We've got a hire firm that rents inspection kit to roofers and solar installers, and they want a small folding camera quadcopter from us, 5,000 a year. Their kit gets dropped in vans, flown into gutters and put back together by people who have never read the instructions. So the battery has to come out by hand, and a propeller must not go onto the wrong motor. It works on dry, dusty roofs. Folded, it has to fit a foam slot 230 x 200 x 120 mm with the propellers still on.

Aim for 900 g ready to fly and 30 minutes in the air on an average of 140 W. The hire firm's charging cabinets take 15.4 V packs. For gusty days I want lift of at least 1.8 times its own weight, and it should take a 3 g landing. The camera needs 40 megapixels or more and must carry a 5 g filter. In a hover it has to look from straight down to 20° above the horizon, and the horizon must stay level when the aircraft leans 30° any way. Pictures get sorted on board, on the computer module our software already runs on: 55 x 40 mm, holes at 48 x 33 mm, 5 V and 10 W. Service data comes out over USB-C.

Cost should stay under 600 euros ex works with one battery, and the bits that break should be cheap. We're a normal small drone maker: assembly hall, electronics bench, test cage, and a prototype room with printers, mills and a lathe. Outside we can call on composites, sheet metal, castings, turned parts, rubber, extrusions, mouldings, powder metal, springs and circuit boards.

The designer's answer:

**What half an hour in the air costs**

Thirty minutes at 140 W is 70 Wh. The charging cabinets fix 15.4 V, so I need four lithium polymer cells of 3.85 V in series. At 4.8 Ah they hold 73.9 Wh and weigh 4 x 74 = 296 g, a third of the aircraft.

Propeller size decides whether 140 W is enough. At 900 g, four 220 mm discs need about 43 W of ideal hover power; 180 mm discs need 53 W. If 40 % of the electrical power reaches the air, that is 108 W or 132 W. The electronics take another 17 W (5 V x 3.4 A), so the small discs break the limit. I take 220 mm. The front and rear shafts on each side stand 230 mm apart, which leaves 10 mm between discs.

I buy 800 rpm/V outrunners, since motor tooling would not pay under the cost limit. I plan on 6.2 N and 0.09 N m a rotor at 9,800 rpm. The motor is rated at 0.06 N m and peaks at 0.11. In hover a front rotor lifts about 3 N and needs roughly 0.044 N m.

The battery and camera put the centre of mass ahead of the rotors' middle, so the front pair carries about 65 %. Moving all rotors 34 mm forward would even this out, but would bring the front discs from about 59° to 47° off the lens axis, seen from above. The lens sees 42° to its corners and the gimbal also yaws, so I keep the uneven load.

**Getting four arms past each other**

If all four arms folded flat beside the body, each side would carry two arms abreast, each about 15 mm wide. The second arm adds some 30 mm to a folded width of about 175 mm and takes it past 200 mm. Instead, the front arms swing 100° aft on pins leaning 7° outward, and the rear arms roll 170° underneath on level pins. The rear pair folds first.

Thrust should hold the arms open. At the rear, 6.2 N acts 131 mm from the hinge axis, so 0.81 N m presses the arm against a solid stop. At the front, thrust mostly bends the pin, and I choose the rotor directions so that motor reaction also presses toward the open stop.

Each hinge has a face cam, a two-nosed slider and a coil spring. At the stops the noses still stand on a flank rising 0.063 mm a degree, or 3.6 mm a radian. With 62 N from the spring that holds 0.22 N m before friction. Greased, I expect about 0.4 N m to fold an arm, some 3 N at the pod.

Carbon tubes would save mass, but each needs bonded ends and handwork, which the price does not allow. The arms are injection moulded in PA6-GF30: channels open downward, closed by a glued strip after wiring. Pins, barrels and sliders are metal injection moulded in 420 stainless steel, because keyways, cams and ears would take several machining set-ups apiece.

**A frame that also holds the battery**

The pack drops in from above. Loading it from the tail would cut open the tub that ties the rear hinges together. With walls on all four sides of the bay, slotted only for the latches, one PA6-GF30 moulding carries all four hinges through ribs, the bay walls and a cross beam. Each hinge foot has three 2.5 mm screws and two dowels. The moulding draws up and down, so posts and screw holes stand upright and the walls have draft.

Nose cap, top cover and lower shell are 1.2 mm PC-ABS and can be replaced after a knock. The pack's case is flame-retardant PC-ABS with two moulded latches, each needing about 5.4 N at the pad.

The skid sits behind the camera and reaches 2.3 mm below the lens ring at its worst tilt. The shell's bulkhead stands directly over it. On the ground the aircraft rests on the skid and both rear pods, 8 to 9° nose-up.

**Keeping the picture level**

I buy a 48 MP camera module and three direct-drive gimbal motors rated at 12 mN m. Geared servos would add backlash in the picture. The hardest steady load is on yaw when the aircraft leans 30°. With all 84 g of moving parts taken at the pitch axis, 17 mm from yaw, it is 0.084 x 9.81 x 17 x 0.5 = 7 mN m. The filter adds under 1 mN m.

Yaw arm, yoke and camera housing are die-cast aluminium, with the motor seats milled wherever draft would tilt them. The assembly hangs on four silicone dampers; two wide-headed screws catch it if they tear.

**Wires, boards and heat**

The power board lies under the front of the bay and the main board behind it. A 32-way flat cable gives 5 V nine contacts: 3.4 / 9 = 0.38 A each against 0.5 A allowed. A brief 4.8 A peak gives 0.53 A, too much. All 32 ways are taken, so it needs a 34-way cable and sockets, with a tenth 5 V contact and a tenth return (0.48 A), then a test. The computer sits under the main board against a die-cast sink with a 30 mm blower.

Gimbal leads run through hollow shafts. Front arm wires turn at the pin. The rear bundles leave over the top of the hinge into a 36 mm loop, of which the folded arm needs 32 mm.

**Order of building, and what a hirer breaks**

The gimbal goes in while the deck is open, then nose cap and top cover. The wired arms come in from below, followed by boards, computer, cooler and lower shell. Propellers and battery go on last.

A broken propeller comes off with one screw. The motor keys are Ø6.5 with 5 mm flats for anticlockwise and Ø7.2 with 4.2 mm flats for clockwise, so neither hub fits the other motor. The blades are clear polycarbonate, cheap to mould and tough in a knock. Replacing an arm is slower: the lower shell comes off and its motor and lamp wires are unsoldered. For a front arm the cooler and the power board must come out too, since the board covers the hinge's screws, and that means unsoldering every arm's wires.

**Against the brief**

- 900 g: missed. My estimate is about 946 g, so 46 g must come out of the mouldings and hinges, and their strength and stiffness be worked out again, before their tools are ordered.
- 30 minutes at 140 W: to be tested. 73.9 / 140 gives 31.7 minutes to empty, with almost no landing reserve, and the extra mass eats into that. Run flat, it would drop on whoever is below, so the flight controller must read the pack's gauge and warn the pilot at 20 % charge, to fly clear of people. It must then land the aircraft by itself, with the pilot still able to steer, and start early enough for its height to touch down with 5 % left. At 140 W that is 31.7 x 0.15 = 4.8 minutes after the warning, and 31.7 x 0.95 = 30.1 minutes after take-off. Both levels must be proved with cold and worn packs before any goes to a hirer. If tests then show under 30 minutes, it needs larger cells, which add weight.
- 15.4 V pack: voltage met, 4 x 3.85 V. The hire firm must say whether its cabinets fit the connector and the 17.6 V full charge.
- Foam slot: met, about 205 x 175 x 105 mm with blades swung in, against 230 x 200 x 120.
- Lift of 1.8 times weight: to be tested. The front pair sets the limit: 12.4 / 0.65 = 19 N, or 2.05 times the estimated weight.
- 3 g landing: to be tested, at 28 N on the skid for the estimated mass. The gimbal must be near level in roll by then: at its full 38° the drum ends hang about 2 mm below the skid in a level touchdown. Below 0.1 m the flight controller must therefore hold its roll within 20° of the body, where they stay 3 mm above the skid's foot. From 38° the gimbal gets there in 18 / 400 = 0.05 s. A higher limit would tilt the picture close over a roof.
- 40 megapixels: met, 48.
- 5 g filter: load met, 0.8 mN m on pitch and 7 + 0.8 on yaw against 12. All of it must stay within 22.8 mm of the pitch axis to clear the ground. Its push-on grip on the lens ring is to be tested, as there is no thread.
- Straight down to 20° up in hover: met, with travel from 103° down to 65° up. Straight down holds only to 13° of backward lean.
- Level horizon at 30° of lean: met, with 38° of roll each way. Only below 0.1 m is it held to 20°, and there a 30° lean would bring a front blade's tip within about 20 mm of the ground.
- Computer module: its mounting fits, holes at 48 x 33 mm; cooling at 10 W is to be tested.
- USB-C: met, behind the tail door.
- Battery out by hand: the latches need about 5.4 N each, but the connector's pull isn't shown and must be worked out. Propeller on the wrong motor: prevented by the keys.
- Dry, dusty roofs: to be tested. The air inlets are open, and the bonded camera still has a 0.1 mm gap round its lens barrel. First the inlets need mesh and the gap a seal. It is no rain aircraft.
- 5,000 a year: moulding, casting and bought motors suit it, but the assembly hours are still to be worked out.
- 600 euros: not costed yet; that must be done before the tools are ordered. Moulded arms, bought motors and modules, and plastic blades serve it.
- Cheap breakages: open for the front arms, until the power board clears their hinge screws.
- Drops and gutters: not shown. Arm, hinge and gimbal strength must be calculated, then drop-tested.
- Unread instructions: nothing yet tells a user that the rear arms fold first. The arms need moulded numbers.

Before boards are ordered, the motor drivers' terminal numbers must be checked against their maker's list. The model still has the overweight mouldings and hinges, the nine 5 V contacts, the power board over the front hinges' screws, the open inlets and lens gap and the unchecked terminal numbers, and lacks the arms' numbers and the flight controller's landing rules.

design.py (build123d, millimetres) builds the pieces and their assembly, and ends with product, the parts list, where each made piece names the folder of its shop programs. Its other words: bodies: what moves as one, the first standing still; joins: how the copies of a body hold; joints: a tree, each at 0 in the pose drawn; stops: copies that meet at the end of a range; followers: pushed along until they touch; springs: their two ends; cables: drawn only; order: each copy with the way it comes from, and how far; show: about six seconds of the product at work; limbs: a latch, tab or flap that bends as part of its piece; yearly: how many are made in a year; spec: the ratings, loads, sizes and flows of such a product; drives: what moves each axis; tools: tool points with their payload; balances: it walks, flies, swims or balances. Part 1 of 4:

FILE: design.py
"""Folding camera quadcopter. x is the drone's left, y aft, z up; heights count from a datum just under the camera, and the whole stands on its skid."""
import math
from functools import cache

from build123d import *


SIDES = (1, -1)
WALL, DRAFT = 1.2, 1.0
PILOT, CLEAR, BOSS_D = 1.6, 2.3, 4.0  # for 2 mm thread-forming screws
HINGE_PILOT, HINGE_CLEAR, HINGE_BOSS_D = 2.0, 2.8, 5.0  # for the hinges' 2.5 mm ones
SEAM_W, SEAM_DEEP, PINHOLE_D = 0.5, 0.2, 1.4

# Body
HALF, NOSE_HALF, TAIL_HALF = 34, 23.5, 23.5
NOSE_Y, CORNER_Y, NOSE_SEAM_Y, COVER_END_Y, TAPER_Y = -107, -98, -96.5, -33, 66
TAIL_Y, TAIL_SLOPE = 90, ((0, 74.5, 69.4), (0, 0.6, 1))
CHIN_Z, SEAM_Z, RIM_Z, BROW_Z = 47.5, 52, 66.5, 70.5
CROWN_Y, CROWN_Z, CROWN_LONG_R, CROWN_CROSS_R = -10, 86, 430, 170
SHOULDER = [(-109, 68.2, 23, 73), (-70, 68.6, 25, 80), (-31, 69, 26, 83.5)]  # y, foot z, ridge x, ridge z
LEDGE_AT, LEDGE_NORMAL = (27.5, -11, 74.4), (0.85, 0.048, 1)
BELLY_AT, BELLY_RISE, BELLY_HALF, BILGE, SHELL_DRAFT = (0, -50, 7.3), 0.055, 26.5, (7, 0, -6), 2.3
CHEEK = [(NOSE_SEAM_Y, 50.6), (-78, 43.5), (-66, 37), (-54.5, 14.5), (-54, 5)]
BULKHEAD_Y, VENT_XS, VENT_Z = -48, (4, 10.5, 17, 23.5), (15, 31)
FRONT_POCKET, REAR_POCKET = (-53.5, -30, 34.5, 59), (32, 54, 37, 57.5)  # y from, y to, z from, z to
SIDE_WINDOW = (-43, -35.5, 61.4, 65.3)
FRAME_PINHOLES, FRAME_SEAMS, COVER_SEAM_Y = [(-91, 63.5), (-23.5, 62.7), (-18, 63.5)], (-28.5, -15), -97
SHELL_PINHOLES, SHELL_SEAM_Y = [(-68, 47), (-44, 29.5), (-29.5, 28.5), (-39.5, 19), (-31.5, 20), (-14, 19.5)], -20
SHELL_SLOT, BILGE_DIMPLE, RECESS_DEEP = (-45.5, -36.5, 31.5, 33.2), (28.5, -33, 5.5, 2.6), 0.45  # the dimple: x, y, length, width
NOSE_PINHOLES, NOSE_DIMPLES = [(29.5, 58.5), (27.5, 56.5), (30.5, 65.5)], [(-18.7, 67), (0, 55.8)]
# The skid stands behind the camera, 8.3 below it, and 2.3 below the lens ring at its worst tilt
SKID_Y, SKID_D, SKID_DROP, BUMPER_D, BUMPER_T = -47, 9.4, 6, 7.9, 2.2
SKID_Z = BUMPER_T - SKID_DROP
PAD_L, PAD_W, PAD_T, PAD_R, PAD_AT = 20, 5, 2.5, 1.5, (23.5, 39)

# Inside the body
DECK_Z, DECK_T, BEAM_Y, BEAM_HALF, BEAM_Z = 59.2, 1.3, -52.5, 30.2, 44.8
BAY_HALF, BAY_Y, BAY_FLOOR_Z, BAY_DRAFT, BAY_PLAY = 27.5, (-32.9, 73.5), 35.4, 0.7, 0.3
BOARD_Z, BOARD_T = 26.8, 1.2
BOARD_TOP = BOARD_Z + BOARD_T
POST_D, POST_FLOOR = 6.6, 1.4
WEB_T, WEB_Z, TIE_Y = 1.8, {"front": 39.3, "rear": 29.6}, -46
NOSE_POST, COVER_POST, TAB_T, DRIVER_WAY = (18, -101, 66.6), (22.5, -58.5, 72.5), 1.4, 4.6
CHEEK_TAB_YS, CHEEK_POST_FOOT, WIRE_NOTCH = (-88, -76), 44, (45.5, 64.5, 24.6)
CHEEK_POST, FRONT_POST, REAR_POST = (25.7, -64, 50.4), (23, -29, BOARD_Z), (17, 70, BOARD_Z)
POWER_HALF, POWER_Y, POWER_HOLE, PLUG_HOLE = 29, (-45.5, -3.5), (23, -7.5), (13.5, -28.5)
MAIN_HALF, MAIN_Y, TONGUE_HALF, TONGUE_Y, TONGUE_HOLE = 29, (-2, 46), 10.5, 86, (0, 70)
MODULE_Y, MODULE_SIZE, MODULE_HOLES, MODULE_Z, CHIP_Z = 22, (55, 40), (48, 33), 24.1, 22.5
SINK_Z, SINK_T, FIN_Z, FIN_PITCH, FAN_Y, FAN_SIZE, FAN_HOLES = 20.2, 1.6, 14.2, 4.8, -16, 30, 24
PLUG_Y, DOWN_SENSOR_Y, DOWN_EYE_PITCH, PORT_Z, PORT_SIZE, DOOR_BARB = -27.3, 55, 7, 29.6, (13, 7.5), 0.3
TETHER_AT, TETHER_D, TETHER_BARB, DOOR_TRAVEL = (9.8, -1.5), 1.8, 0.4, 7
GNSS_DAMPERS = [(s * 22, y) for s in SIDES for y in (-77, -68)]
INERTIAL_AT, INERTIAL_SIZE, INERTIAL_EAR_X, INERTIAL_EAR_T = (0, -46.2, 51), (17, 9, 12), 11, 1.5
LOOM_SLOT = (9, -40.8, -35.4)  # half width, y from, y to
HATCH_HALF, HATCH_Y, HATCH_LAP, HATCH_T, HATCH_R = 19, (-14, 24), 2.5, 0.5, 3  # over the boards' sockets, in the floor of the bay

# Battery
PACK_SEAM_Z, LID_LEAN, LID_CORNER = 68, 5, ((26.5, 60, 79.6), (0.79, 0.79, 1))
LID_END = ((0, 63.5, 79.6), (0, 0.79, 1))  # between its corners the lid slopes down further aft, which leaves the cells room to swell
LATCH_Y, LATCH_ROOT_Z, LATCH_TOP_Z, HOOK_Z, HOOK_OUT, HOOK_W, HOOK_PLAY = (28, 47), 50, 78, 69.2, 1.3, 8, 0.3
# 5.4 N on each pad frees the hook; at 5 degrees the tongue meets the wall of the cell box
LATCH_ROOT_T, LATCH_TAPER, LATCH_PAD, SHELF_T, BOX_X, BOX_T = 1.9, 2.3, 1.3, 2, 23.65, 1
GROOVE_X, GROOVE_Y, FINGER_GROOVE = 23.5, (-27, 26), (72.6, 74.6)
BUTTON_Y, BUTTON_SIZE, GAUGE_Y, GAUGE_PITCH = -14, (9, 6), 4, 4.5
CELL_SIZE, CELL_Y = (44, 91, 8.5), 23.2
SOCKET_H, SOCKET_EAR_X, SOCKET_EAR_Z, SOCKET_EAR_T, GUARD_H = 9, 13, 5, 1.8, 14
PACK_BOARD_Z, PACK_BOARD_T, PACK_BOARD_SIZE, PACK_BOARD_Y, PACK_HOLES = 77, 1, (42, 50), -1, [(-17, -21), (17, 19)]
SWITCH_H, STEM_Z, SWITCH_TRAVEL, BUTTON_PLAY, LATCH_BEND = 2.5, 0.8, 0.25, 0.35, 5

# Arms, along x with the motor at 0. Rows: x, half width, underside, top
MOTOR_AT = {"front": (167, -72), "rear": (137, 156)}
ARM_TURN = {"front": -12.7, "rear": 47.7}
LAMP_TURN = {"front": -48, "rear": -15}
ARM_ROWS = {"front": [(-141, 7.8, 41.6, 58.3), (-21, 5.7, 30.7, 44.9)], "rear": [(-163, 7.5, 38.6, 56.6), (-21, 5.7, 30.2, 44.2)]}
NECK_ROWS = [(-17.5, 6, 29.5, 42.3), (-14.5, 6.8, 28, 40.7), (-10, 8.4, 27.5, 40.3)]
ARM_SEAM_X = {"front": -124.5, "rear": -130}
STRIP_X, STRIP_T, ARM_CHAMFER, ARM_LEAN = {"front": -111.5, "rear": -120.5}, 1.2, 1.7, 1.2
TAIL_R, MITRE_X, ROOT_RIM_X, NECK_NOTCH = 12.3, 34.5, -133, (-19.8, -16.4, 2.4)
POD_D, POD_Z, POD_DECK = 29, (26.5, 41), (36.6, 38)
POD_WINDOW, POD_HOLES, POD_EYE_Z, DRAIN_D = -33, (-66, 44), 31, 2  # degrees from the lamp
LAMP_W, LAMP_TOP, LENS_R, LENS_HALF, CAP_Z = 2.4, 33, 12.9, 9, 25
CAP_FOOT_D, CAP_FOOT_H, CAP_FOOT_R = 2, 0.7, 11.6
LAMP_BOARD_Z, LAMP_BOARD_D, LAMP_BOARD_T, LAMP_PEG = 30, 22, 0.8, (-7, 0)

# Fold hinges, along z from the face of the flange
FOLD = {"front": 100, "rear": -170}  # as the left barrel turns
OVERTRAVEL, FRONT_TILT, REAR_TURN = 5, 7, -19.2
HINGE_AT = {"front": (43.2, -46, 38), "rear": (34, 53.6, 36.5)}
PIN_D, PIN_L, JOURNAL_D, HINGE_PLAY, FOOT_T, FOOT_HALF = 4, 17.1, 8.2, 0.1, 2.5, 6.4
COLLAR_S, SEAT_S, MOUTH_R, COLLAR_R, DOG_R, DOG_HALF = 0.15, 2.3, 5, 6.4, 5.25, 12
MOUTH_S, KEYWAY_S, ROOF_S, BARREL_END, SHIM_T, ROOT_GAP = 3, 6, 13.4, 14.9, 0.8, 0.8
BARREL_D, BARREL_BORE = (9.5, 9.25), (7.2, 7.0)
# The cam, in degrees from the middle of a valley: floor, steep flank, then a ramp that carries the arm home from 35 degrees
CAM_FLOOR, CAM_TOP, CAM_ANGLES, FLANK_RISE, RAMP_RISE = 1, 2.35, (7, 21, 60), 0.063, 0.023  # mm a degree
NOSE_H, NOSE_R = 1.6, 2.3
SLIDER_D, SLIDER_T, SLIDER_LIFT, SLIDER_GATE_Y, LUG_R, LUG_W = 7, 1.5, 1.15, 3.25, 4, 2.6
# At each stop the noses still stand on the flank: 0.22 N m holds the arm there without friction. Greased, 0.33 N m starts it and 0.4 N m folds it.
# The lugs bear at a larger radius than the cam, so the slider stays free up to a friction of 0.4.
SLIDER_S = CAM_FLOOR + FLANK_RISE * (OVERTRAVEL - CAM_ANGLES[0]) + math.hypot(NOSE_H, FLANK_RISE * math.degrees(LUG_W / 2 / (LUG_R + 0.2)))
SPRING_D, SPRING_WIRE, SPRING_COILS, SPRING_FREE = 6.8, 1.2, 3, 10.6  # 62 N at the stops, 106 N over the top
SPRING_L = ROOF_S - SLIDER_S - SLIDER_T
EAR_R, EAR_W, EAR_T = 9.5, 6.2, {"front": 1.85, "rear": 2.5}
REAR_EAR_XS, REAR_EAR_Y, REAR_EAR_TOP, SADDLE_X = (-132.5, -125), 0.8, 4.4, -144.6  # in the arm; the top from the hinge's axis
FOOT_HOLES = {"front": [(0, 0), (12, 3.3), (12, -3.3)], "rear": [(0, 6), (0, -6), (9, 0)]}  # inboard from the first row, across
FOOT_DOWELS, DOWEL_D, DOWEL_L = {"front": [(4.8, 0), (15.8, 0)], "rear": [(4.5, 3), (4.5, -3)]}, 2.5, 2
FRONT_FOOT_X, FRONT_FOOT_Z, REAR_FOOT_S, REAR_FOOT_TOP = 27.2, 38.8, -11, BOARD_TOP - HINGE_AT["rear"][2]
GATE_R, GATE_ANGLE, GATE_S, GATE_W = 9.8, 56, 3.4, 4.4  # the rear wires pass over the top of the hinge, never by its foot

# Motors and propellers
BELL_D, BELL_Z, CROWN_TOP, FLANGE_D, HUB_Z = 25, (42, 54.7), 56.8, 15, 58.4
MOTOR_BOLTS, MOTOR_BOLT_R, KEY_TOP = (0, 120, 240), 7.5, 62.5
KEYS = {1: (6.5, 5), -1: (7.2, 4.2)}  # diameter and flats, anticlockwise and clockwise: neither hub goes on the other's motor
MOTOR_BEARING_Z = (39.6, 49)
HUB_PLATE, HUB_SLOT, HUB_POST_R, LOBE_R, BLADE_PIN_X, BLADE_PIN_D = 2.3, 3.3, 4.8, 4, 8.3, 2.5
BLADE_Z, HUB_TOP, HUB_WEB_Z = HUB_Z + HUB_PLATE + HUB_SLOT / 2, HUB_Z + 2 * HUB_PLATE + HUB_SLOT, 64.2
# Between its elliptical nose and its bevelled tail the section keeps the 1 mm that the melt needs
BLADE_EDGE, BLADE_NOSE, BLADE_BEVEL, BLADE_LAND = 1.1, 1.2, 0.9, 0.5
# Rows from the pin: x, chord, pitch angle, thickness, thickness at nose and tail; a propeller of 220 mm
BLADE_ROOT = [(1.5, 5.4, 0, 2.7, 2.3), (6.5, 5.4, 0, 2.7, 2.2), (13, 10, 17, 2.3, 1.4), (22, 18, 22, 2.0, 1.15)]
BLADE_ROWS = [BLADE_ROOT[-1], *((*row, BLADE_EDGE) for row in ((38, 22, 17, 1.8), (54, 20.5, 13, 1.6), (70, 17.5, 10.5, 1.45), (86, 14, 9, 1.3), (101.7, 7, 8, 1.2)))]
RIVET_SUNK, RIVET_HEAD, RIVET_TAIL, RIVET_STEM_D = 0.6, (4, 0.75), (3.3, 0.55), 2  # heads: across, high
RIVET_GRIP, RIVET_SHOULDER = HUB_TOP - HUB_Z - 2 * RIVET_SUNK, HUB_PLATE + HUB_SLOT - RIVET_SUNK
HUB_TURN, BLADES_POINT = (-5, 39, 0, 22), (97, 129, 100, 118)
BLADE_SWING = 115.5  # from straight out until it meets the hub

# Gimbal
YAW_Y, PITCH_Y, LENS_Z = -70, -87, 16.8
GIMBAL_MOTOR_D, STATOR_D, GIMBAL_MOTOR_L, ROTOR_L, SHAFT_BORE = 21, 18, 8.5, 4.2, 3.6
ROTOR_BOLT_R, STATOR_BOLT_R, GIMBAL_BOLTS = 4, 5.5, (90, 210, 330)
BRIDGE_HALF, BRIDGE_Y, BRIDGE_Z, BRIDGE_T = 18.3, -75.3, (35.5, 41), 1.8
YOKE_Y, YOKE_T, YOKE_OUT, DISC_R = -67.5, 2.8, 26.5, 9.3
ROLL_SEAT_Y, ROLL_BACK_Y = YOKE_Y + GIMBAL_MOTOR_L, -56.6
YAW_FOOT_Z = LENS_Z - 5.5  # the yaw arm ends above the belly's lip, and sways over it on the dampers
CAMERA_HALF, CAMERA_HIGH, CAMERA_SEAM, CAMERA_FACE, CAMERA_WALL = 15.5, 29, -5, -11.5, 1.6  # y from the pitch axis
PITCH_SEAT_X, IDLER_SEAT_X, IDLER_PILOT_D, SPOT_X = CAMERA_HALF + GIMBAL_MOTOR_L, 23.3, 12, 13.6
# The 683 bearing is pressed on its 3 m6 pin on the bench; both are then set in retaining compound, where the yoke's bore puts them
IDLER_SEAT_D, IDLER_BORE, IDLER_SHOULDER_D, IDLER_X, IDLER_PIN_L = 7.02, 3.2, 4.2, 23.2, 10
DRUM_D, DRUM_X = 21.5, (20, 28)
RING_D, RING_L, RING_SPIGOT_D, RING_SPIGOT_L, RING_EYE_D, LENS_D = 28.4, 4, 18, 1.5, 15.5, 10
MODULE_EARS, MODULE_EAR_Y, EAR_THREAD, EAR_HOLE_DEEP = [(9.5, 8.5), (-9.5, -8.5)], -3, 3.6, 4.8
PLATE_Z, PLATE_T = BRIDGE_Z[1] + GIMBAL_MOTOR_L, 1.3
DAMPER_H, DAMPER_NECK_D, DAMPER_WAIST_D, DAMPER_BORE = DECK_Z - PLATE_Z - PLATE_T, 4, 3.4, 2.2
DAMPER_TAIL_D, DAMPER_TAIL_L = 2.2, 5.5  # by which it is pulled through
CATCH_X, CATCH_HOLE_D, CATCH_HEAD_D, CATCH_TRAVEL = 14.5, 7, 8, 1.5  # two wide screw heads over the deck catch the gimbal
GROMMET_D, GROMMET_BORE, GROMMET_GRIP, GROMMET_L, GROMMET_FLANGE = 3.8, 2.45, 1.8, 2.8, (4.6, 0.55)
GIMBAL_DAMPERS = [(s * 15, YAW_Y + y) for s in SIDES for y in (-11, 11)]
GNSS_Z = DECK_Z + DECK_T + DAMPER_H

STANDING = Pos(0, 0, SKID_DROP)
SUBTRACT, INTERSECT = Mode.SUBTRACT, Mode.INTERSECT
LOW = (Align.CENTER, Align.CENTER, Align.MIN)
HIGH = (Align.CENTER, Align.CENTER, Align.MAX)


def slope(angle):
    return math.tan(math.radians(angle))


def polar(radius, angle):
    return radius * math.cos(math.radians(angle)), radius * math.sin(math.radians(angle))


def both(point):
    return [(s * point[0], *point[1:]) for s in SIDES]


def symmetric(half):
    """A whole outline from its +x half."""
    return [*half, *((-x, y) for x, y in reversed(half))]


def oblong(half, y0, y1):
    return symmetric([(half, y0), (half, y1)])


def shrunk(points, by):
    """An anticlockwise outline with every side moved inward."""
    out = []
    for a, b, c in zip([points[-1], *points], points, [*points[1:], points[0]]):
        m, n = (Vector(p[1] - q[1], q[0] - p[0]).normalized() for p, q in ((a, b), (b, c)))
        corner = Vector(*b) + (m + n) * (by / (1 + m.dot(n)))
        out.append((corner.X, corner.Y))
    return out


def outline(points, radius=0):
    face = Face(Wire.make_polygon([(x, y, 0) for x, y in points]))
    face = face if face.normal_at().Z > 0 else Face(Wire.make_polygon([(x, y, 0) for x, y in reversed(points)]))
    return face.fillet_2d(radius, face.vertices()) if radius else face


def drafted(points, z0, z1, draft=DRAFT, radius=0, inset=0):
    """A prism that has this outline at z0, less the inset, and narrows toward z1."""
    radius = radius and max(radius, abs(z1 - z0) * slope(draft) + 0.2)
    prism = Solid.extrude(outline(shrunk(points, inset), radius).moved(Pos(0, 0, z0)), (0, 0, z1 - z0))
    sides = [f for f in prism.faces() if abs(f.normal_at().Z) < 0.5]
    return prism.draft(sides, Plane((0, 0, z0), z_dir=(0, 0, z1 - z0)), draft)


def flared(points, z0, z1, draft=DRAFT, radius=0, inset=0):
    """A prism that has this outline at z0 and widens toward z1."""
    return drafted(points, z0, z1, -draft, radius, inset)


def across(points, x0, x1, radius=0):
    """An outline in y and z, drawn from x0 to x1."""
    return Solid.extrude(Plane.YZ.offset(x0) * outline(points, radius), (x1 - x0, 0, 0))


def lengthwise(points, y0, y1, radius=0):
    """An outline in x and z, drawn from y0 to y1."""
    return Solid.extrude(Plane.XZ.offset(-y0) * outline(points, radius), (0, y1 - y0, 0))


def block(x0, x1, y0, y1, z0, z1):
    return Solid.make_box(abs(x1 - x0), abs(y1 - y0), abs(z1 - z0), Plane((min(x0, x1), min(y0, y1), min(z0, z1))))


def rod(start, way, d, length):
    return Solid.make_cylinder(d / 2, length, Plane(start, z_dir=way))


def peg(x, y, z0, z1, d, draft=DRAFT):
    """A boss or cored hole of diameter d at z0 that widens toward z1."""
    place, high = Plane((x, y, z0), z_dir=(0, 0, z1 - z0)), abs(z1 - z0)
    return Solid.make_cone(d / 2, d / 2 + high * slope(draft), high, place) if draft else Solid.make_cylinder(d / 2, high, place)


def pilot(x, y, mouth_z, end_z, d=PILOT):
    """The cored hole for a thread-forming screw."""
    return peg(x, y, mouth_z, end_z, d + 0.1, -0.6)


def post(at, foot_z, inset=0):
    """A screw post that is cored from below; the inset 1 gives its counterbore."""
    return peg(at[0], at[1], at[2] - inset * POST_FLOOR, foot_z, POST_D - inset * 2.2)


def turned(points):
    """An outline of radius and z, revolved."""
    return Solid.revolve(Plane.XZ * outline(points), 360, Axis.Z)


def sector(r0, r1, a0, a1, z0, z1):
    return Solid.revolve(Plane.XZ * outline([(r0, z0), (r1, z0), (r1, z1), (r0, z1)]), abs(a1 - a0), Axis.Z).rotate(Axis.Z, min(a0, a1))


def facet(point, normal, inset=0, mirrored=False):
    """Cuts away what lies beyond a plane."""
    for s in SIDES if mirrored else (1,):
        way = Vector(s * normal[0], *normal[1:]).normalized()
        split(bisect_by=Plane(Vector(s * point[0], *point[1:]) - way * inset, z_dir=way), keep=Keep.BOTTOM)


def paired(shapes):
    return [*shapes, *(shape.mirror(Plane.YZ) for shape in shapes)]


def notch(y0, y1, end_z, open_z, x0=HALF - 3.2, x1=HALF + 1):
    """A drafted notch through a side wall, open toward open_z."""
    spread, corner = abs(open_z - end_z) * slope(DRAFT), math.copysign(1.5, open_z - end_z)
    return across([(y0 - spread, open_z), (y0, end_z + corner), (y0 + 1.5, end_z), (y1 - 1.5, end_z), (y1, end_z + corner), (y1 + spread, open_z)], x0, x1)


def crown_z(x, y):
    return CROWN_Z - (y - CROWN_Y) ** 2 / (2 * CROWN_LONG_R) - x ** 2 / (2 * CROWN_CROSS_R)


def belly_z(y):
    return BELLY_AT[2] + (y - BELLY_AT[1]) * BELLY_RISE


def arm_place(kind, side, turn=ARM_TURN):
    x, y = MOTOR_AT[kind]
    return Location((side * x, y, 0), (0, 0, turn[kind] if side > 0 else 180 - turn[kind]))


def hinge_place(kind, side):
    x, y, z = HINGE_AT[kind]
    up, out = polar(1, FRONT_TILT)
    axis, ray = ((out, 0, up), (up, 0, -out)) if kind == "front" else ((*polar(1, REAR_TURN), 0), (0, 0, 1))
    return Location(Plane((side * x, y, z), x_dir=(side * ray[0], *ray[1:]), z_dir=(side * axis[0], *axis[1:])))


def spot(place, *point):
    return (place * Pos(*point)).position


def foot_holes(kind, side, pattern=FOOT_HOLES):
    """Where the screws or dowels of a hinge's foot enter the frame."""
    if kind == "front":
        return [Vector(side * (FRONT_FOOT_X - a), HINGE_AT[kind][1] + b, FRONT_FOOT_Z) for a, b in pattern[kind]]
    return [spot(hinge_place(kind, side), REAR_FOOT_TOP, b, REAR_FOOT_S - a) for a, b in pattern[kind]]


PLAN = symmetric([(NOSE_HALF, NOSE_Y), (HALF, CORNER_Y), (HALF, TAPER_Y), (TAIL_HALF, TAIL_Y)])
BAY = oblong(BAY_HALF, *BAY_Y)
MODULE_SCREWS = [(s * MODULE_HOLES[0] / 2, MODULE_Y + t * MODULE_HOLES[1] / 2) for s in SIDES for t in SIDES]
FAN_SCREWS = [(s * FAN_HOLES / 2, FAN_Y + s * FAN_HOLES / 2) for s in SIDES]
POWER_HOLES = [*both(FRONT_POST[:2]), *both(POWER_HOLE), *both(PLUG_HOLE)]
INERTIAL_SCREWS, CATCHES, HATCH = both((INERTIAL_EAR_X, INERTIAL_AT[1])), both((CATCH_X, YAW_Y)), oblong(HATCH_HALF, *HATCH_Y)
MAIN_HOLES = [*MODULE_SCREWS, TONGUE_HOLE]


# ---------------------------------------------------------------- Body
@cache
def crown(inset=0):
    """The doubly curved top."""
    top, sag = CROWN_Z - inset, 45 ** 2 / (2 * CROWN_CROSS_R)
    axis = Axis((0, CROWN_Y, CROWN_Z - CROWN_LONG_R), (1, 0, 0))
    with BuildPart() as body:
        with BuildSketch(Plane.XZ.offset(-CROWN_Y)):
            with BuildLine():
                Bezier((-45, top - sag), (0, top + sag), (45, top - sag))
                Polyline((45, top - sag), (45, 20), (-45, 20), (-45, top - sag))
            make_face()
        revolve(axis=axis, revolution_arc=34)
    return body.part.rotate(axis, -17)


def shoulder(inset=0):
    """What lies outside the left shoulder, which steepens from the nose to the battery."""
    sections = []
    for y, foot_z, ridge_x, ridge_z in SHOULDER:
        foot, ridge = Vector(HALF, y, foot_z), Vector(ridge_x, y, ridge_z)
        run = ridge - foot
        out = Vector(run.Z, 0, -run.X).normalized()
        a, b = foot - run * 0.4 - out * inset, ridge + run * 0.6 - out * inset
        sections.append(Wire.make_polygon([a, b, b + out * 14, a + out * 14]))
    return Solid.make_loft(sections)


@cache
def forebody(inset=0):
    """The skin from the nose to the battery."""
    with BuildPart() as body:
        add(drafted(PLAN, SEAM_Z - 6, CROWN_Z + 2, radius=3.5 - inset, inset=inset - 6 * slope(DRAFT)))
        facet((0, COVER_END_Y, RIM_Z), (0, 1, slope(0.6)), inset)
        add(crown(inset), mode=INTERSECT)
        add(paired([shoulder(inset)]), mode=SUBTRACT)
        if not inset:
            fillet([e for e in body.edges() if e.length > 60 and e.center().Z > LATCH_TOP_Z and abs(e.center().X) > 20], 2)
        facet((0, NOSE_Y, 72.4), (0, -1, 0.7), inset)
    return body.part


def below_cover():
    """All that lies under the rim of the top cover."""
    rise = (BROW_Z - RIM_Z) / (NOSE_SEAM_Y - NOSE_Y)
    return across([(NOSE_Y - 40, BROW_Z + 40 * rise), (NOSE_SEAM_Y, RIM_Z), (20, RIM_Z), (20, 0), (NOSE_Y - 40, 0)], -80, 80)


COVER_BOSSES = [*both((*NOSE_POST[:2], NOSE_POST[2] + TAB_T)), *both(COVER_POST)]


def make_top_cover():
    with BuildPart() as cover:
        add(forebody())
        add([forebody(WALL), below_cover()], mode=SUBTRACT)
        add(paired([block(NOSE_HALF, HALF + 1, COVER_SEAM_Y, COVER_SEAM_Y + SEAM_W, RIM_Z - 1, CROWN_Z) - forebody(SEAM_DEEP)]), mode=SUBTRACT)
        add([peg(x, y, z, CROWN_Z, BOSS_D) & forebody(WALL / 2) for x, y, z in COVER_BOSSES])
        add([pilot(x, y, z, crown_z(x, y) - 1.5) for x, y, z in COVER_BOSSES], mode=SUBTRACT)
    return cover.part


@cache
def nose_body(inset=0):
    with BuildPart() as body:
        add(forebody(inset))
        facet((0, NOSE_Y, SEAM_Z + 0.5), (0, -5, -8), inset)
        facet((NOSE_HALF, NOSE_Y, SEAM_Z + 0.5), (CORNER_Y - NOSE_Y, NOSE_HALF - HALF, -24), inset, mirrored=True)
        facet((0, NOSE_SEAM_Y, CHIN_Z), (0, -slope(DRAFT), -1), inset)
    return body.part


def driver_ways():
    """Notches in the chin, under the top cover's front screws."""
    x, y, _ = NOSE_POST
    way = Location((x, y - DRIVER_WAY / 2, CHIN_Z + 1.5), (-90, 0, 0)) * flared(oblong(DRIVER_WAY / 2, -4, 3), 0, NOSE_SEAM_Y - y + DRIVER_WAY)
    return paired([way])


def make_nose_cap():
    x, y, z = NOSE_POST
    with BuildPart() as cap:
        add(nose_body())
        add(below_cover(), mode=INTERSECT)
        facet((0, NOSE_SEAM_Y - 0.05, 0), (0, 1, 0))
        add(nose_body(WALL), mode=SUBTRACT)
        for s in SIDES:  # tabs under the top cover's front bosses
            tab = flared(oblong(3, 0.03, TAB_T - 0.03), 0, y + 2 - NOSE_Y, 0.6)
            add(Location((s * x, y + 3, z), (90, 0, 0)) * tab)
            add(peg(s * x, y, z - 1, z + 2, CLEAR, 0), mode=SUBTRACT)
        add([rod((s * a, NOSE_Y - 1, b), (0, 1, 0), PINHOLE_D, 11) for a, b in NOSE_PINHOLES for s in SIDES], mode=SUBTRACT)
        add([rod((a, NOSE_Y + (b - SEAM_Z) * slope(DRAFT) + RECESS_DEEP, b), (0, -1, 0), PINHOLE_D, 2) for a, b in NOSE_DIMPLES], mode=SUBTRACT)
        add(driver_ways(), mode=SUBTRACT)
    return cap.part


@cache
def afterbody(inset=0):
    """The skin beside and behind the battery."""
    with BuildPart() as body:
        add(drafted(PLAN, SEAM_Z - 6, CROWN_Z, radius=3.5 - inset, inset=inset - 6 * slope(DRAFT)))
        facet((0, COVER_END_Y + 0.3, RIM_Z), (0, -1, slope(0.6)), inset)
        facet(LEDGE_AT, LEDGE_NORMAL, inset, mirrored=True)
        facet((0, LEDGE_AT[1], LEDGE_AT[2] - 0.6), (0, *LEDGE_NORMAL[1:]), inset)
        facet(*TAIL_SLOPE, inset)
    return body.part


def wing():
    """The left shoulder's run-out beside the battery."""
    _, foot_z, ridge_x, ridge_z = SHOULDER[-1]
    with BuildPart() as body:
        add(block(BAY_HALF - 1, HALF - 0.5, COVER_END_Y - 1, -5, RIM_Z + 2.6, CROWN_Z))
        facet((0, COVER_END_Y + 0.3, RIM_Z), (0, -1, slope(0.6)))
        facet((HALF, 0, foot_z), (ridge_z - foot_z, 0, HALF - ridge_x))
        facet((HALF, -10, foot_z - 0.5), (0.45, 0.42, 1))
    return body.part


def bay(wall=0):
    """The battery's room, or with a wall its outside."""
    rise = CROWN_Z - PACK_SEAM_Z
    return drafted(BAY, CROWN_Z, BAY_FLOOR_Z - wall, BAY_DRAFT, 2.8 + wall, -wall - rise * slope(BAY_DRAFT))


def cross_beam(inset=0):
    """The trough that ties the front hinges together."""
    return flared(symmetric([(BEAM_HALF, BEAM_Y), (BEAM_HALF, COVER_END_Y - 0.2)]), BEAM_Z + inset, DECK_Z + DECK_T / 2 + 2 * inset, 0.8, 3 - inset, inset)


def frame_rooms(inset):
    """The hollows that open downward: under the deck, and round the battery bay."""
    under_deck = flared(oblong(HALF, NOSE_Y - 6, COVER_END_Y + 0.4), DECK_Z + DECK_T * (1 - inset / 1.6), SEAM_Z - 1, 0.8, 2, inset)
    return [under_deck, afterbody(inset * 0.9) - bay(WALL * inset / 1.6)]


def frame_notches():
    """Arm pockets and latch catches."""
    y = sum(LATCH_Y) / 2
    catch = notch(y - HOOK_W / 2 - 1.8, y + HOOK_W / 2 + 1.8, HOOK_Z + HOOK_PLAY, BAY_FLOOR_Z - 3, BAY_HALF - 1.6, BAY_HALF + 1.6)
    return paired([notch(*FRONT_POCKET[:2], FRONT_POCKET[3], SEAM_Z - 1), notch(*REAR_POCKET[:2], REAR_POCKET[3], SEAM_Z - 1), catch])


def frame_openings():
    """Vent window and pinholes of the left side."""
    y0, y1, z0, z1 = SIDE_WINDOW
    window = across([(y0, z0), (y1, z0), (y1, z1), (y0, z1)], HALF - 2, HALF + 1, 0.6)
    return [window, *(rod((HALF + 1, y, z), (-1, 0, 0), PINHOLE_D, 3) for y, z in FRAME_PINHOLES)]


def hinge_webs():
    """Ribs that tie the three bosses of each left hinge to each other, to the bay's walls and across to the right hinge."""
    (a, b, c), (e, f, g) = ([(p.X, p.Y) for p in foot_holes(kind, 1)] for kind in ("front", "rear"))
    runs = {"front": [(a, (0, TIE_Y)), (c, (b[0], BAY_Y[0])), (a, (a[0] - 2, BAY_Y[0]))],
            "rear": [(e, f), (f, g), (g, e), (e, (0, e[1])), (g, (0, g[1])), (e, (BAY_HALF, e[1])), (g, REAR_POST[:2]), (e, MODULE_SCREWS[0])]}
    ribs = []
    for kind, root_z in (("front", BEAM_Z), ("rear", BAY_FLOOR_Z - WALL)):
        for p, q in runs[kind]:
            run = Vector(q) - Vector(p)
            ribs.append(Plane(p, x_dir=(run.Y, -run.X, 0), z_dir=(0, 0, 1)) * flared(oblong(WEB_T / 2, 0, run.length), WEB_Z[kind], root_z + 0.3, 0.6))
    return ribs


def dowel(at, root_z):
    """One of the two pegs that clock a hinge's foot."""
    r, tip = (DOWEL_D - 0.14) / 2, at.Z - DOWEL_L
    return Pos(at.X, at.Y, 0) * turned([(0, tip), (r - 0.3, tip), (r, tip + 0.3), (r + (root_z - tip) * slope(0.55), root_z), (0, root_z)])


def make_frame():
    deck_top, floor_z = DECK_Z + DECK_T, BAY_FLOOR_Z - WALL
    with BuildPart() as frame:
        add(drafted(PLAN, SEAM_Z - 6, RIM_Z, radius=3.5, inset=-6 * slope(DRAFT)))
        add([afterbody(), *paired([wing()])])
        facet((0, 0, SEAM_Z), (0, 0, -1))
        facet((0, NOSE_SEAM_Y, SEAM_Z), (0, -1, slope(0.6)))
        facet(*TAIL_SLOPE)
        add(frame_rooms(1.6), mode=SUBTRACT)
        add([bay(WALL) & block(-HALF, HALF, NOSE_Y, TAIL_Y, 0, DECK_Z + 0.3), cross_beam()])
        add(flared(oblong(HALF, NOSE_Y - 6, COVER_END_Y + 0.4), deck_top, RIM_Z + 1, 0.8, 0.8, 1.7), mode=SUBTRACT)
        add([cross_beam(DECK_T), bay()], mode=SUBTRACT)
        add(block(-NOSE_HALF + 2, NOSE_HALF - 2, NOSE_Y + 1.45, NOSE_SEAM_Y + 1, DECK_Z, deck_top))  # locates the nose cap
        add(frame_notches(), mode=SUBTRACT)
        # Posts, bosses and locating tabs
        add([post(at, deck_top - 0.3) for at in (*both(NOSE_POST), *both(COVER_POST))])
        add([post(at, DECK_Z - 1, 1) for at in (*both(NOSE_POST), *both(COVER_POST))], mode=SUBTRACT)
        add([peg(x, y, z - 2, z + 1, CLEAR, 0) for x, y, z in (*both(NOSE_POST), *both(COVER_POST))], mode=SUBTRACT)
        add(paired([rib - bay() for rib in hinge_webs()]))
        bosses = [(x, y, BOARD_TOP, floor_z) for x, y in (*POWER_HOLES, *MAIN_HOLES)] + [(*at, floor_z) for at in both(REAR_POST)]
        bosses += [(*at, DECK_Z) for at in both(CHEEK_POST)]
        add([peg(x, y, z, top + 0.3, BOSS_D) for x, y, z, top in bosses])
        add([pilot(x, y, z, top + 0.2) for x, y, z, top in bosses], mode=SUBTRACT)
        for kind, top in (("front", BEAM_Z), ("rear", floor_z)):
            screws = [p for s in SIDES for p in foot_holes(kind, s)]
            add([*(peg(*p, top + 0.3, HINGE_BOSS_D) for p in screws), *(dowel(p, top + 0.3) for s in SIDES for p in foot_holes(kind, s, FOOT_DOWELS))])
            add([pilot(*p, top + 0.2, HINGE_PILOT) for p in screws], mode=SUBTRACT)
        add([peg(x, y, INERTIAL_AT[2], BEAM_Z + 1, BOSS_D) for x, y in INERTIAL_SCREWS])
        add([pilot(x, y, INERTIAL_AT[2], BEAM_Z + 1) for x, y in INERTIAL_SCREWS], mode=SUBTRACT)
        tab = [(HALF - 2.3, SEAM_Z - 1.5), (HALF - 1.4, SEAM_Z - 1.5), (HALF - 1.4, SEAM_Z + 0.3), (HALF - 1, SEAM_Z + 0.3), (HALF - 1, DECK_Z + 0.5), (HALF - 2.45, DECK_Z + 0.5)]
        add(paired([lengthwise(tab, y - 0.6, y + 0.6) for y in CHEEK_TAB_YS]))
        # Ways for dampers, the gimbal's catches, the battery plug and cables, and the hatch's window
        add([peg(x, y, DECK_Z - 1, deck_top + 1, DAMPER_NECK_D, 0) for x, y in GIMBAL_DAMPERS + GNSS_DAMPERS], mode=SUBTRACT)
        add([peg(x, y, DECK_Z - 1, deck_top + 1, d, 0) for (x, y), d in zip([(0, YAW_Y), *CATCHES], (14, CATCH_HOLE_D, CATCH_HOLE_D))], mode=SUBTRACT)
        add(drafted(HATCH, floor_z + 0.1, floor_z - HATCH_T, 20, HATCH_R + 1, -HATCH_LAP - 1.2))
        add([drafted(HATCH, BAY_FLOOR_Z, floor_z - 1, radius=1), flared(HATCH, BAY_FLOOR_Z - HATCH_T - 0.1, BAY_FLOOR_Z + 1, radius=HATCH_R, inset=-HATCH_LAP - 0.2)], mode=SUBTRACT)
        add([block(-10.4, 10.4, PLUG_Y - 3.2, PLUG_Y + 3.2, floor_z - 1, BAY_FLOOR_Z + 1), block(-LOOM_SLOT[0], *LOOM_SLOT, BEAM_Z - 1, BEAM_Z + 3)], mode=SUBTRACT)
        # Openings and seams of the sides
        add(paired(frame_openings()), mode=SUBTRACT)
        face_x = [(HALF - SEAM_DEEP - (z - SEAM_Z) * slope(DRAFT), z) for z in (SEAM_Z - 1, RIM_Z + 4)]
        skin = lengthwise([*face_x, (HALF + 1, RIM_Z + 4), (HALF + 1, SEAM_Z - 1)], NOSE_Y, TAIL_Y)
        brow = across([(33, 56), (35, 58.5), (41, 60), (57, 61), (57, 56), (56.5, 56), (56.5, 60.5), (41.1, 59.5), (35.3, 58.1), (33.6, 56)], 0, HALF + 1)
        add(paired([skin & brow, *(skin & block(0, HALF + 1, y, y + SEAM_W, 0, CROWN_Z) for y in FRAME_SEAMS)]), mode=SUBTRACT)
        add(paired([peg(30.2, 1, 71.1, 75, 2.6)]), mode=SUBTRACT)  # dimple in the ledge
    return frame.part


def make_hatch():  # self-adhesive sheet
    with BuildPart() as hatch:
        with BuildSketch():
            RectangleRounded(2 * (HATCH_HALF + HATCH_LAP), HATCH_Y[1] - HATCH_Y[0] + 2 * HATCH_LAP, HATCH_R)
        extrude(amount=HATCH_T)
    return hatch.part


@cache
def hull(inset=0):
    """The skin of the lower shell."""
    plan = symmetric([(HALF, NOSE_Y), (HALF, TAPER_Y), (TAIL_HALF, TAIL_Y)])
    rise = 3 if inset else 0
    with BuildPart() as body:
        add(drafted(plan, SEAM_Z + rise, 0.5, SHELL_DRAFT, 3.5 + 0.04 * rise - inset / 2, inset - rise * slope(SHELL_DRAFT)))
        facet(BELLY_AT, (0, BELLY_RISE, -1), inset)
        facet((BELLY_HALF, *BELLY_AT[1:]), (BILGE[0], -BILGE[2] * BELLY_RISE, BILGE[2]), inset, mirrored=True)
        facet((0, TAPER_Y - 1, belly_z(TAPER_Y - 1)), (0, 0.45, -1), inset)
        add(across(shrunk([(NOSE_SEAM_Y + 0.2, 70), *CHEEK, (CHEEK[-1][0], -9), (110, -9), (110, 70)], inset), -50, 50), mode=INTERSECT)
        add(peg(0, SKID_Y, SKID_Z + inset, 11, SKID_D - 2 * inset, 5))
    return body.part


def gimbal_opening():
    """The mouth between the cheeks, which leaves a rim."""
    return lengthwise(symmetric([(BELLY_HALF - 1.2, 10), (29, 15.2), (30.2, SEAM_Z + 4)]), NOSE_Y, BULKHEAD_Y - 1.2)


def shell_notches():
    front, rear = FRONT_POCKET, REAR_POCKET
    return paired([notch(*front[:3], SEAM_Z + 1, HALF - 3.6), notch(rear[0], rear[1], rear[2], SEAM_Z + 1, HALF - 3.6), notch(*WIRE_NOTCH, SEAM_Z + 1, HALF - 3.6)])


def shell_openings():
    """The slot under the front arm and the pinholes of the left side."""
    y0, y1, z0, z1 = SHELL_SLOT
    slot = across([(y0, z0), (y1, z0), (y1, z1), (y0, z1)], HALF - 2.5, HALF + 1, 0.6)
    return [slot, *(rod((HALF + 1, y, z), (-1, 0, 0), PINHOLE_D, 2.5 + (SEAM_Z - z) * slope(SHELL_DRAFT)) for y, z in SHELL_PINHOLES)]


def air_inlets():
    return [lengthwise(oblong(1.6, *VENT_Z), BULKHEAD_Y - 1, BULKHEAD_Y + 1.8, 1.5).moved(Pos(s * x, 0, 0)) for x in VENT_XS for s in SIDES]


def port(grow=0, y0=TAIL_Y - 2.6, y1=TAIL_Y + 2):
    w, h = PORT_SIZE
    return lengthwise(oblong(w / 2 + grow, PORT_Z - h / 2 - grow, PORT_Z + h / 2 + grow), y0, y1, 2 + grow)


DOOR_PLACE = Location((0, TAIL_Y - (SEAM_Z - PORT_Z) * slope(SHELL_DRAFT), PORT_Z), (-90 - SHELL_DRAFT, 0, 0))


def tether_hole(y1=TAIL_Y + 2):
    x, y, z = spot(DOOR_PLACE, *TETHER_AT, -WALL / 2)
    return rod((x, y - 1.2, z), (0, 1, 0), TETHER_D + 0.3, y1 - y + 1.2)


SHELL_POSTS = [*both(FRONT_POST), *both(REAR_POST), *both(CHEEK_POST)]


def make_lower_shell():
    with BuildPart() as shell:
        add(hull())
        add([hull(WALL), gimbal_opening()], mode=SUBTRACT)
        wall = across([(BULKHEAD_Y - 0.35, SKID_Z), (BULKHEAD_Y + 1.5, SKID_Z), (BULKHEAD_Y + 1.05, BEAM_Z - 0.6), (BULKHEAD_Y + 0.05, BEAM_Z - 0.6)], -HALF, HALF)
        add(wall & hull(WALL / 2) & lengthwise(symmetric([(HALF, SKID_Z), (HALF, 33.5), (8.5, 33.5), (8.3, WEB_Z["front"] - 0.5)]), NOSE_Y, 0))
        add([post(at, 0) & hull(WALL / 2) for at in SHELL_POSTS[:4]])
        x, y, z = CHEEK_POST  # it stands behind the gimbal's drums, on a rib from the cheek
        rib = flared([(x, y - 0.6), (HALF, y - 0.6), (HALF, y + 0.6), (x, y + 0.6)], z, 28, 0.55) & lengthwise([(x + 2.9, z), (x + 3.3, 28), (HALF - 1.7, 28), (HALF - 0.7, z)], NOSE_Y, 0)
        add(paired([post(CHEEK_POST, CHEEK_POST_FOOT), rib & hull()]))
        add([post(at, 0 if at[2] < 40 else 40, 1) for at in SHELL_POSTS], mode=SUBTRACT)
        add([peg(x, y, z - 2, z + 1, CLEAR, 0) for x, y, z in SHELL_POSTS], mode=SUBTRACT)
        add(shell_notches(), mode=SUBTRACT)
        add([*paired(shell_openings()), *air_inlets()], mode=SUBTRACT)
        # Service port, air outlets and the eyes of the downward sensors
        add([port(), tether_hole()], mode=SUBTRACT)
        add(paired([block(x, x + 2.4, 50, 63, 9, 16) for x in (13.5, 17.7, 21.9)]), mode=SUBTRACT)
        add([peg(k * DOWN_EYE_PITCH, DOWN_SENSOR_Y, 9, 16, 5.4, 0) for k in (-1, 0, 1)], mode=SUBTRACT)
        face_x = [(HALF - SEAM_DEEP - (SEAM_Z - z) * slope(SHELL_DRAFT), z) for z in (12, SEAM_Z + 1)]
        add(paired([lengthwise([*face_x, (HALF + 1, SEAM_Z + 1), (HALF + 1, 12)], SHELL_SEAM_Y, SHELL_SEAM_Y + SEAM_W)]), mode=SUBTRACT)
        x, y, length, width = BILGE_DIMPLE
        add(paired([drafted(oblong(width / 2, y - length / 2, y + length / 2), 5, 15, radius=1.2).moved(Pos(x, 0, 0)) - hull(RECESS_DEEP)]), mode=SUBTRACT)
    return shell.part


def make_pad():
    with BuildPart() as pad:
        with BuildSketch():
            RectangleRounded(PAD_L, PAD_W, PAD_R)
        extrude(amount=PAD_T)
    return pad.part


def make_bumper():
    with BuildPart() as bumper:
        Cylinder(BUMPER_D / 2, BUMPER_T, align=LOW)
        fillet(bumper.edges().sort_by(Axis.Z)[-1], 1)
    return bumper.part


def make_port_door():
    w, h = PORT_SIZE
    with BuildPart() as door:
        with BuildSketch():
            RectangleRounded(w + 2.4, h + 2.4, 3)
            SlotCenterPoint((w / 2, TETHER_AT[1]), TETHER_AT, 4)
        extrude(amount=1)
        add(lengthwise([(-w / 2, 0), (-w / 2, 1), (-w / 2 - 3.6, 1.8), (-w / 2 - 3.6, 0.9), (-w / 2 - 1.2, 0)], -2, 2))  # tab for a nail
        r, head = TETHER_D / 2, -WALL - DOOR_TRAVEL  # the tether's barb stays behind the wall
        add(Pos(*TETHER_AT) * turned([(0, 0), (r, 0), (r - 0.08, head), (r + TETHER_BARB, head), (r + TETHER_BARB, head - 0.4), (r - 0.3, head - 2), (0, head - 2)]))
        with BuildSketch():
            RectangleRounded(w, h, 2)
        extrude(amount=-WALL)
        for depth, grow in ((WALL, 0), (WALL + 0.3, DOOR_BARB), (WALL + 1, -0.2)):  # a barb behind the wall, with its lead-in
            with BuildSketch(Plane.XY.offset(-depth)):
                RectangleRounded(w + 2 * grow, h + 2 * grow, 2 + grow)
        loft(ruled=True)
        with BuildSketch():
            RectangleRounded(w - 2.4, h - 2.4, 0.8)
        extrude(amount=-WALL - 1, mode=SUBTRACT)
    return door.part


# ---------------------------------------------------------------- Battery
TRAY_Z = BAY_FLOOR_Z + 0.02


def latch_recess(wall=0):
    """The left side of the cell box steps in behind the latch; with a wall, as seen from the cells."""
    plan = [(BOX_X - wall, LATCH_Y[0] - 1.2 - wall), (HALF, LATCH_Y[0] - 1.2 - wall), (HALF, LATCH_Y[1] + 1.2 + wall), (BOX_X - wall, LATCH_Y[1] + 1.2 + wall)]
    if wall:
        return flared(plan, PACK_SEAM_Z + 2, TRAY_Z - 1, 0.55)
    return flared(plan, LATCH_ROOT_Z - SHELF_T, TRAY_Z - 1, 0.55, inset=0.05)


def latch_pocket():
    """The room between the left latch and the cell box."""
    return drafted([(BOX_X, LATCH_Y[0] - 1.2), (HALF, LATCH_Y[0] - 1.2), (HALF, LATCH_Y[1] + 1.2), (BOX_X, LATCH_Y[1] + 1.2)], PACK_SEAM_Z, LATCH_ROOT_Z, 0.55)


def tray_body(inset=0):
    rise = 2 if inset else 0
    with BuildPart() as body:
        add(drafted(BAY, PACK_SEAM_Z + rise, TRAY_Z + inset, BAY_DRAFT, 2.6 - inset * 0.9, BAY_PLAY + inset - rise * slope(BAY_DRAFT)))
        add(paired([latch_recess(BOX_T * inset / WALL)]), mode=SUBTRACT)
    return body.part

def latch():
    """The left tongue with its hook, and the pad whose lower edge lifts the pack."""
    out, y = BAY_HALF - BAY_PLAY, sum(LATCH_Y) / 2
    foot = out - (PACK_SEAM_Z - LATCH_ROOT_Z) * slope(BAY_DRAFT)
    back = foot - LATCH_ROOT_T + (LATCH_TOP_Z - LATCH_ROOT_Z) * slope(LATCH_TAPER)
    face = [(foot, LATCH_ROOT_Z), (out, PACK_SEAM_Z), (out, FINGER_GROOVE[1]), (out + LATCH_PAD, FINGER_GROOVE[1]), (out + LATCH_PAD, FINGER_GROOVE[1] + 1), (out + 0.3, LATCH_TOP_Z)]
    with BuildPart() as tongue:
        add(lengthwise([*face, (back, LATCH_TOP_Z), (foot - LATCH_ROOT_T, LATCH_ROOT_Z)], *LATCH_Y))
        add(drafted(oblong(HALF, *LATCH_Y), LATCH_ROOT_Z, LATCH_TOP_Z, 0.55), mode=INTERSECT)
        add(lengthwise([(out - 0.6, HOOK_Z - 4.6), (out + HOOK_OUT, PACK_SEAM_Z), (out + HOOK_OUT, HOOK_Z), (out - 0.6, HOOK_Z)], y - HOOK_W / 2, y + HOOK_W / 2))
        add(block(out - 0.4, out + 1, LATCH_Y[0] + 1.5, LATCH_Y[1] - 1.5, *FINGER_GROOVE), mode=SUBTRACT)
    return tongue.part


SOCKET_Z, SOCKET_SCREWS = TRAY_Z + WALL, both((SOCKET_EAR_X, PLUG_Y))


def make_battery_tray():
    with BuildPart() as tray:
        add(tray_body())
        add([tray_body(WALL), *paired([latch_pocket()])], mode=SUBTRACT)
        add(paired([latch()]))
        # The socket's bosses and opening, and the rib that guards the cells from it
        add([peg(x, y, SOCKET_Z + SOCKET_EAR_Z, SOCKET_Z - 0.2, BOSS_D) for x, y in SOCKET_SCREWS])
        add([pilot(x, y, SOCKET_Z + SOCKET_EAR_Z, SOCKET_Z) for x, y in SOCKET_SCREWS], mode=SUBTRACT)
        add(drafted(oblong(9.5, PLUG_Y + 3.2, PLUG_Y + 4.5), SOCKET_Z - 0.2, SOCKET_Z + GUARD_H, 0.6))
        add(block(-8.8, 8.8, PLUG_Y - 2.6, PLUG_Y + 2.6, TRAY_Z - 1, TRAY_Z + 2), mode=SUBTRACT)
    return tray.part


@cache
def lid_body(inset=0):
    sink = 2 if inset else 0
    with BuildPart() as body:
        add(drafted(BAY, PACK_SEAM_Z - sink, CROWN_Z + 1, 0.6, 2.6 - inset * 0.9, BAY_PLAY + inset - sink * slope(0.6)))
        facet((BAY_HALF - BAY_PLAY, 0, PACK_SEAM_Z + 1.5), (1, 0, slope(LID_LEAN)), inset, mirrored=True)
        facet(*LID_CORNER, inset, mirrored=True)
        facet(*LID_END, inset)
        add(crown(inset), mode=INTERSECT)
        if not inset:
            roof = max((f for f in body.faces() if f.center().Z > LATCH_TOP_Z), key=lambda f: f.area)
            fillet([e for e in roof.edges() if abs(e.center().X) > 20 and e.length > 40], 0.9)
        elif inset == WALL:
            end = max((f for f in body.faces() if f.center().Y > LID_END[0][1]), key=lambda f: f.area)
            fillet(end.edges(), WALL / 2)
    return body.part


def latch_windows():
    window = notch(LATCH_Y[0] - 1.2, LATCH_Y[1] + 1.2, LATCH_TOP_Z + 0.4, PACK_SEAM_Z - 1, BOX_X, BAY_HALF + 0.5)
    return paired([window & drafted([(BOX_X, 0), (HALF, 0), (HALF, TAIL_Y), (BOX_X, TAIL_Y)], PACK_SEAM_Z - 1, CROWN_Z, 0.55)])


def make_battery_lid():
    board_top = PACK_BOARD_Z + PACK_BOARD_T
    with BuildPart() as lid:
        add(lid_body())
        add(lid_body(WALL), mode=SUBTRACT)
        # Behind each latch a wall carries the cell box up to the crown
        plan = [(BOX_X - BOX_T, LATCH_Y[0] - 2.4), (HALF, LATCH_Y[0] - 2.4), (HALF, LATCH_Y[1] + 2.4), (BOX_X - BOX_T, LATCH_Y[1] + 2.4)]
        add(paired([flared(plan, PACK_SEAM_Z, CROWN_Z, 0.55) & lid_body(WALL / 2)]))
        add(latch_windows(), mode=SUBTRACT)
        add(paired([block(GROOVE_X - 0.6, GROOVE_X + 0.6, *GROOVE_Y, 70, 90) - crown(0.45)]), mode=SUBTRACT)
        with BuildSketch(Plane((0, BUTTON_Y, CROWN_Z - 3))):
            RectangleRounded(BUTTON_SIZE[0] + 0.4, BUTTON_SIZE[1] + 0.4, 1.4)
        extrude(amount=4, mode=SUBTRACT)
        add([peg((k - 1.5) * GAUGE_PITCH, GAUGE_Y, CROWN_Z - 3, CROWN_Z + 1, PINHOLE_D, 0) for k in range(4)], mode=SUBTRACT)
        # Board bosses, and ribs that find the tray
        add([peg(x, y, board_top, crown_z(x, y) - 0.6, BOSS_D) for x, y in PACK_HOLES])
        add([pilot(x, y, board_top, crown_z(x, y) - 1.1) for x, y in PACK_HOLES], mode=SUBTRACT)
        for y in (-20, 12, 55):
            rib = flared(oblong(0.8, y - 0.45, y + 0.45), PACK_SEAM_Z, CROWN_Z, 0.5).moved(Pos(BAY_HALF - 1.9, 0, 0)) & lid_body(WALL / 2)
            add(paired([rib, block(BAY_HALF - 2.6, BAY_HALF - 1.62, y - 0.44, y + 0.44, PACK_SEAM_Z - 1.2, PACK_SEAM_Z)]))
    return lid.part


BUTTON_Z = PACK_BOARD_Z + PACK_BOARD_T + SWITCH_H
BUTTON_FLANGE = [CROWN_Z - WALL - BUTTON_PLAY - drop - BUTTON_Z for drop in (1.05, 0.15)]


def make_power_button():
    w, h = BUTTON_SIZE
    low, under = BUTTON_FLANGE
    with BuildPart() as button:
        with BuildSketch(Plane.XY.offset(low)):
            RectangleRounded(w + 2, h + 2, 2)
        extrude(amount=under - low)
        with BuildSketch(Plane.XY.offset(under)):
            RectangleRounded(w, h, 1.2)
        extrude(amount=WALL + BUTTON_PLAY)
        with BuildSketch(Plane.XY.offset(low)):
            RectangleRounded(w - 2, h - 2, 0.6)
        extrude(amount=1.1, mode=SUBTRACT)
        add(peg(0, 0, 0, under + 0.3, 1.8))
    return button.part


# ---------------------------------------------------------------- Arms
def arm_row(kind, x):
    a, b = ARM_ROWS[kind]
    return tuple(p + (q - p) * (x - a[0]) / (b[0] - a[0]) for p, q in zip(a, b))


def beam(rows, wall=0):
    """A chamfered beam through rows, whose sides lean in from the underside; with a wall, its channel."""
    sections = []
    for x, half, low, top in rows:
        top, low, cut = top - wall, low - 4, ARM_CHAMFER - 0.55 * wall
        foot = half - wall + 4 * slope(ARM_LEAN)
        head = foot - (top - cut - low) * slope(ARM_LEAN)
        sections.append(Wire.make_polygon([(x, y, z) for y, z in symmetric([(foot, low), (head, top - cut), (head - cut, top)])]))
    return Solid.make_loft(sections, ruled=True)


def hinge_in_arm(kind):
    return arm_place(kind, 1).inverse() * hinge_place(kind, 1)


def under_arm(kind):
    """All that lies below the arm's rim: root, the rebate for the strip, neck and pod."""
    start, end = arm_row(kind, STRIP_X[kind]), ARM_ROWS[kind][1]
    root_z = HINGE_AT["rear"][2] + ROOT_GAP if kind == "rear" else start[2] - 1
    skirt = [(ROOT_RIM_X - 0.2, root_z), (ROOT_RIM_X, arm_row(kind, ROOT_RIM_X)[2]), (start[0] - 0.2, start[2])] if kind == "rear" else [(start[0] - 0.2, root_z)]
    rim = [(-200, root_z), *skirt, (start[0], start[2] + STRIP_T), (end[0], end[2] + STRIP_T), (end[0] + 0.1, end[2]),
           *((x, low) for x, _, low, _ in NECK_ROWS[:2]), (-13.2, POD_Z[0]), (50, POD_Z[0]), (50, 0), (-200, 0)]
    with BuildPart() as room:
        add(lengthwise(rim, -50, 50))
        if kind == "front":
            add(hinge_in_arm(kind) * block(-60, 60, -60, 60, -15, SEAT_S) & block(-200, start[0] - 0.1, -50, 50, 0, 60))
    return room.part


def pod_room(inset=WALL):
    return peg(0, 0, POD_DECK[0] + (WALL - inset), POD_Z[0] - 1, POD_D - 2 * inset - 0.45)


def lamp_in_arm(kind, angle=0):
    return Rot(0, 0, LAMP_TURN[kind] - ARM_TURN[kind] + angle)


def lamp_notch(kind):
    return lamp_in_arm(kind) * across(symmetric([(LAMP_W / 2 + 0.2, POD_Z[0] - 1), (LAMP_W / 2 + 0.08, LAMP_TOP + 0.1)]), LENS_R - 0.5, POD_D / 2 + 0.5)


def on_pod(kind, angle):
    return spot(lamp_in_arm(kind, angle), POD_D / 2, 0, POD_EYE_Z)


def side_eyes(kind):
    """The square lamp window and a drain in the pod's flank, and the front arm's pinhole."""
    window, drain = on_pod(kind, POD_WINDOW), on_pod(kind, POD_HOLES[0])
    eyes = [lengthwise(oblong(2, window.Z - 1.8, window.Z + 1.8), -POD_D, window.Y + 3.2, 0.6).moved(Pos(window.X, 0, 0)),
            rod((drain.X, -POD_D, drain.Z + 1), (0, 1, 0), DRAIN_D, POD_D + drain.Y + 3.2)]
    if kind == "front":
        x, half, _, top = arm_row(kind, ARM_SEAM_X[kind] - 4)
        eyes.append(rod((x, -POD_D, top - 7), (0, 1, 0), PINHOLE_D, POD_D - half + 0.42))
    return eyes


def end_eye(kind):
    drain = on_pod(kind, POD_HOLES[1])
    return rod((POD_D, drain.Y, drain.Z + 1), (-1, 0, 0), DRAIN_D, POD_D - drain.X + 2.2)


def root_trim(kind, inset=0):
    """What is left of the root: a round tail that turns in the front pocket, or a mitre along the body's side."""
    if kind == "rear":
        side = arm_place(kind, 1).inverse() * lengthwise([(MITRE_X + inset - 0.2, 25), (220, 25), (220, 65), (MITRE_X + inset + 0.5, 65)], MITRE_X + inset, 220)
        return side - hinge_in_arm(kind) * lengthwise([(-12, -30), (-12, ROOT_GAP + inset - 0.2), (30, ROOT_GAP + inset + 0.5), (30, -30)], -40, 40)
    x, y, _ = spot(hinge_in_arm(kind), 0, 0, 10)
    return peg(x, y, 65, 30, 2 * (TAIL_R - inset) - 0.6) + block(x, 30, -20, 20, 20, 70)


def ear_holes(kind):
    """Where a barrel's screws enter the arm, in the left hinge's coordinates, heads toward +z."""
    if kind == "front":
        return [Location((*polar(EAR_R, ARM_TURN[kind]), SEAT_S), (180, FRONT_TILT, 0))]
    top = HINGE_AT[kind][2] + REAR_EAR_TOP
    return [Location(spot(hinge_in_arm(kind).inverse(), x, REAR_EAR_Y, top), (0, -90, 0)) for x in REAR_EAR_XS]
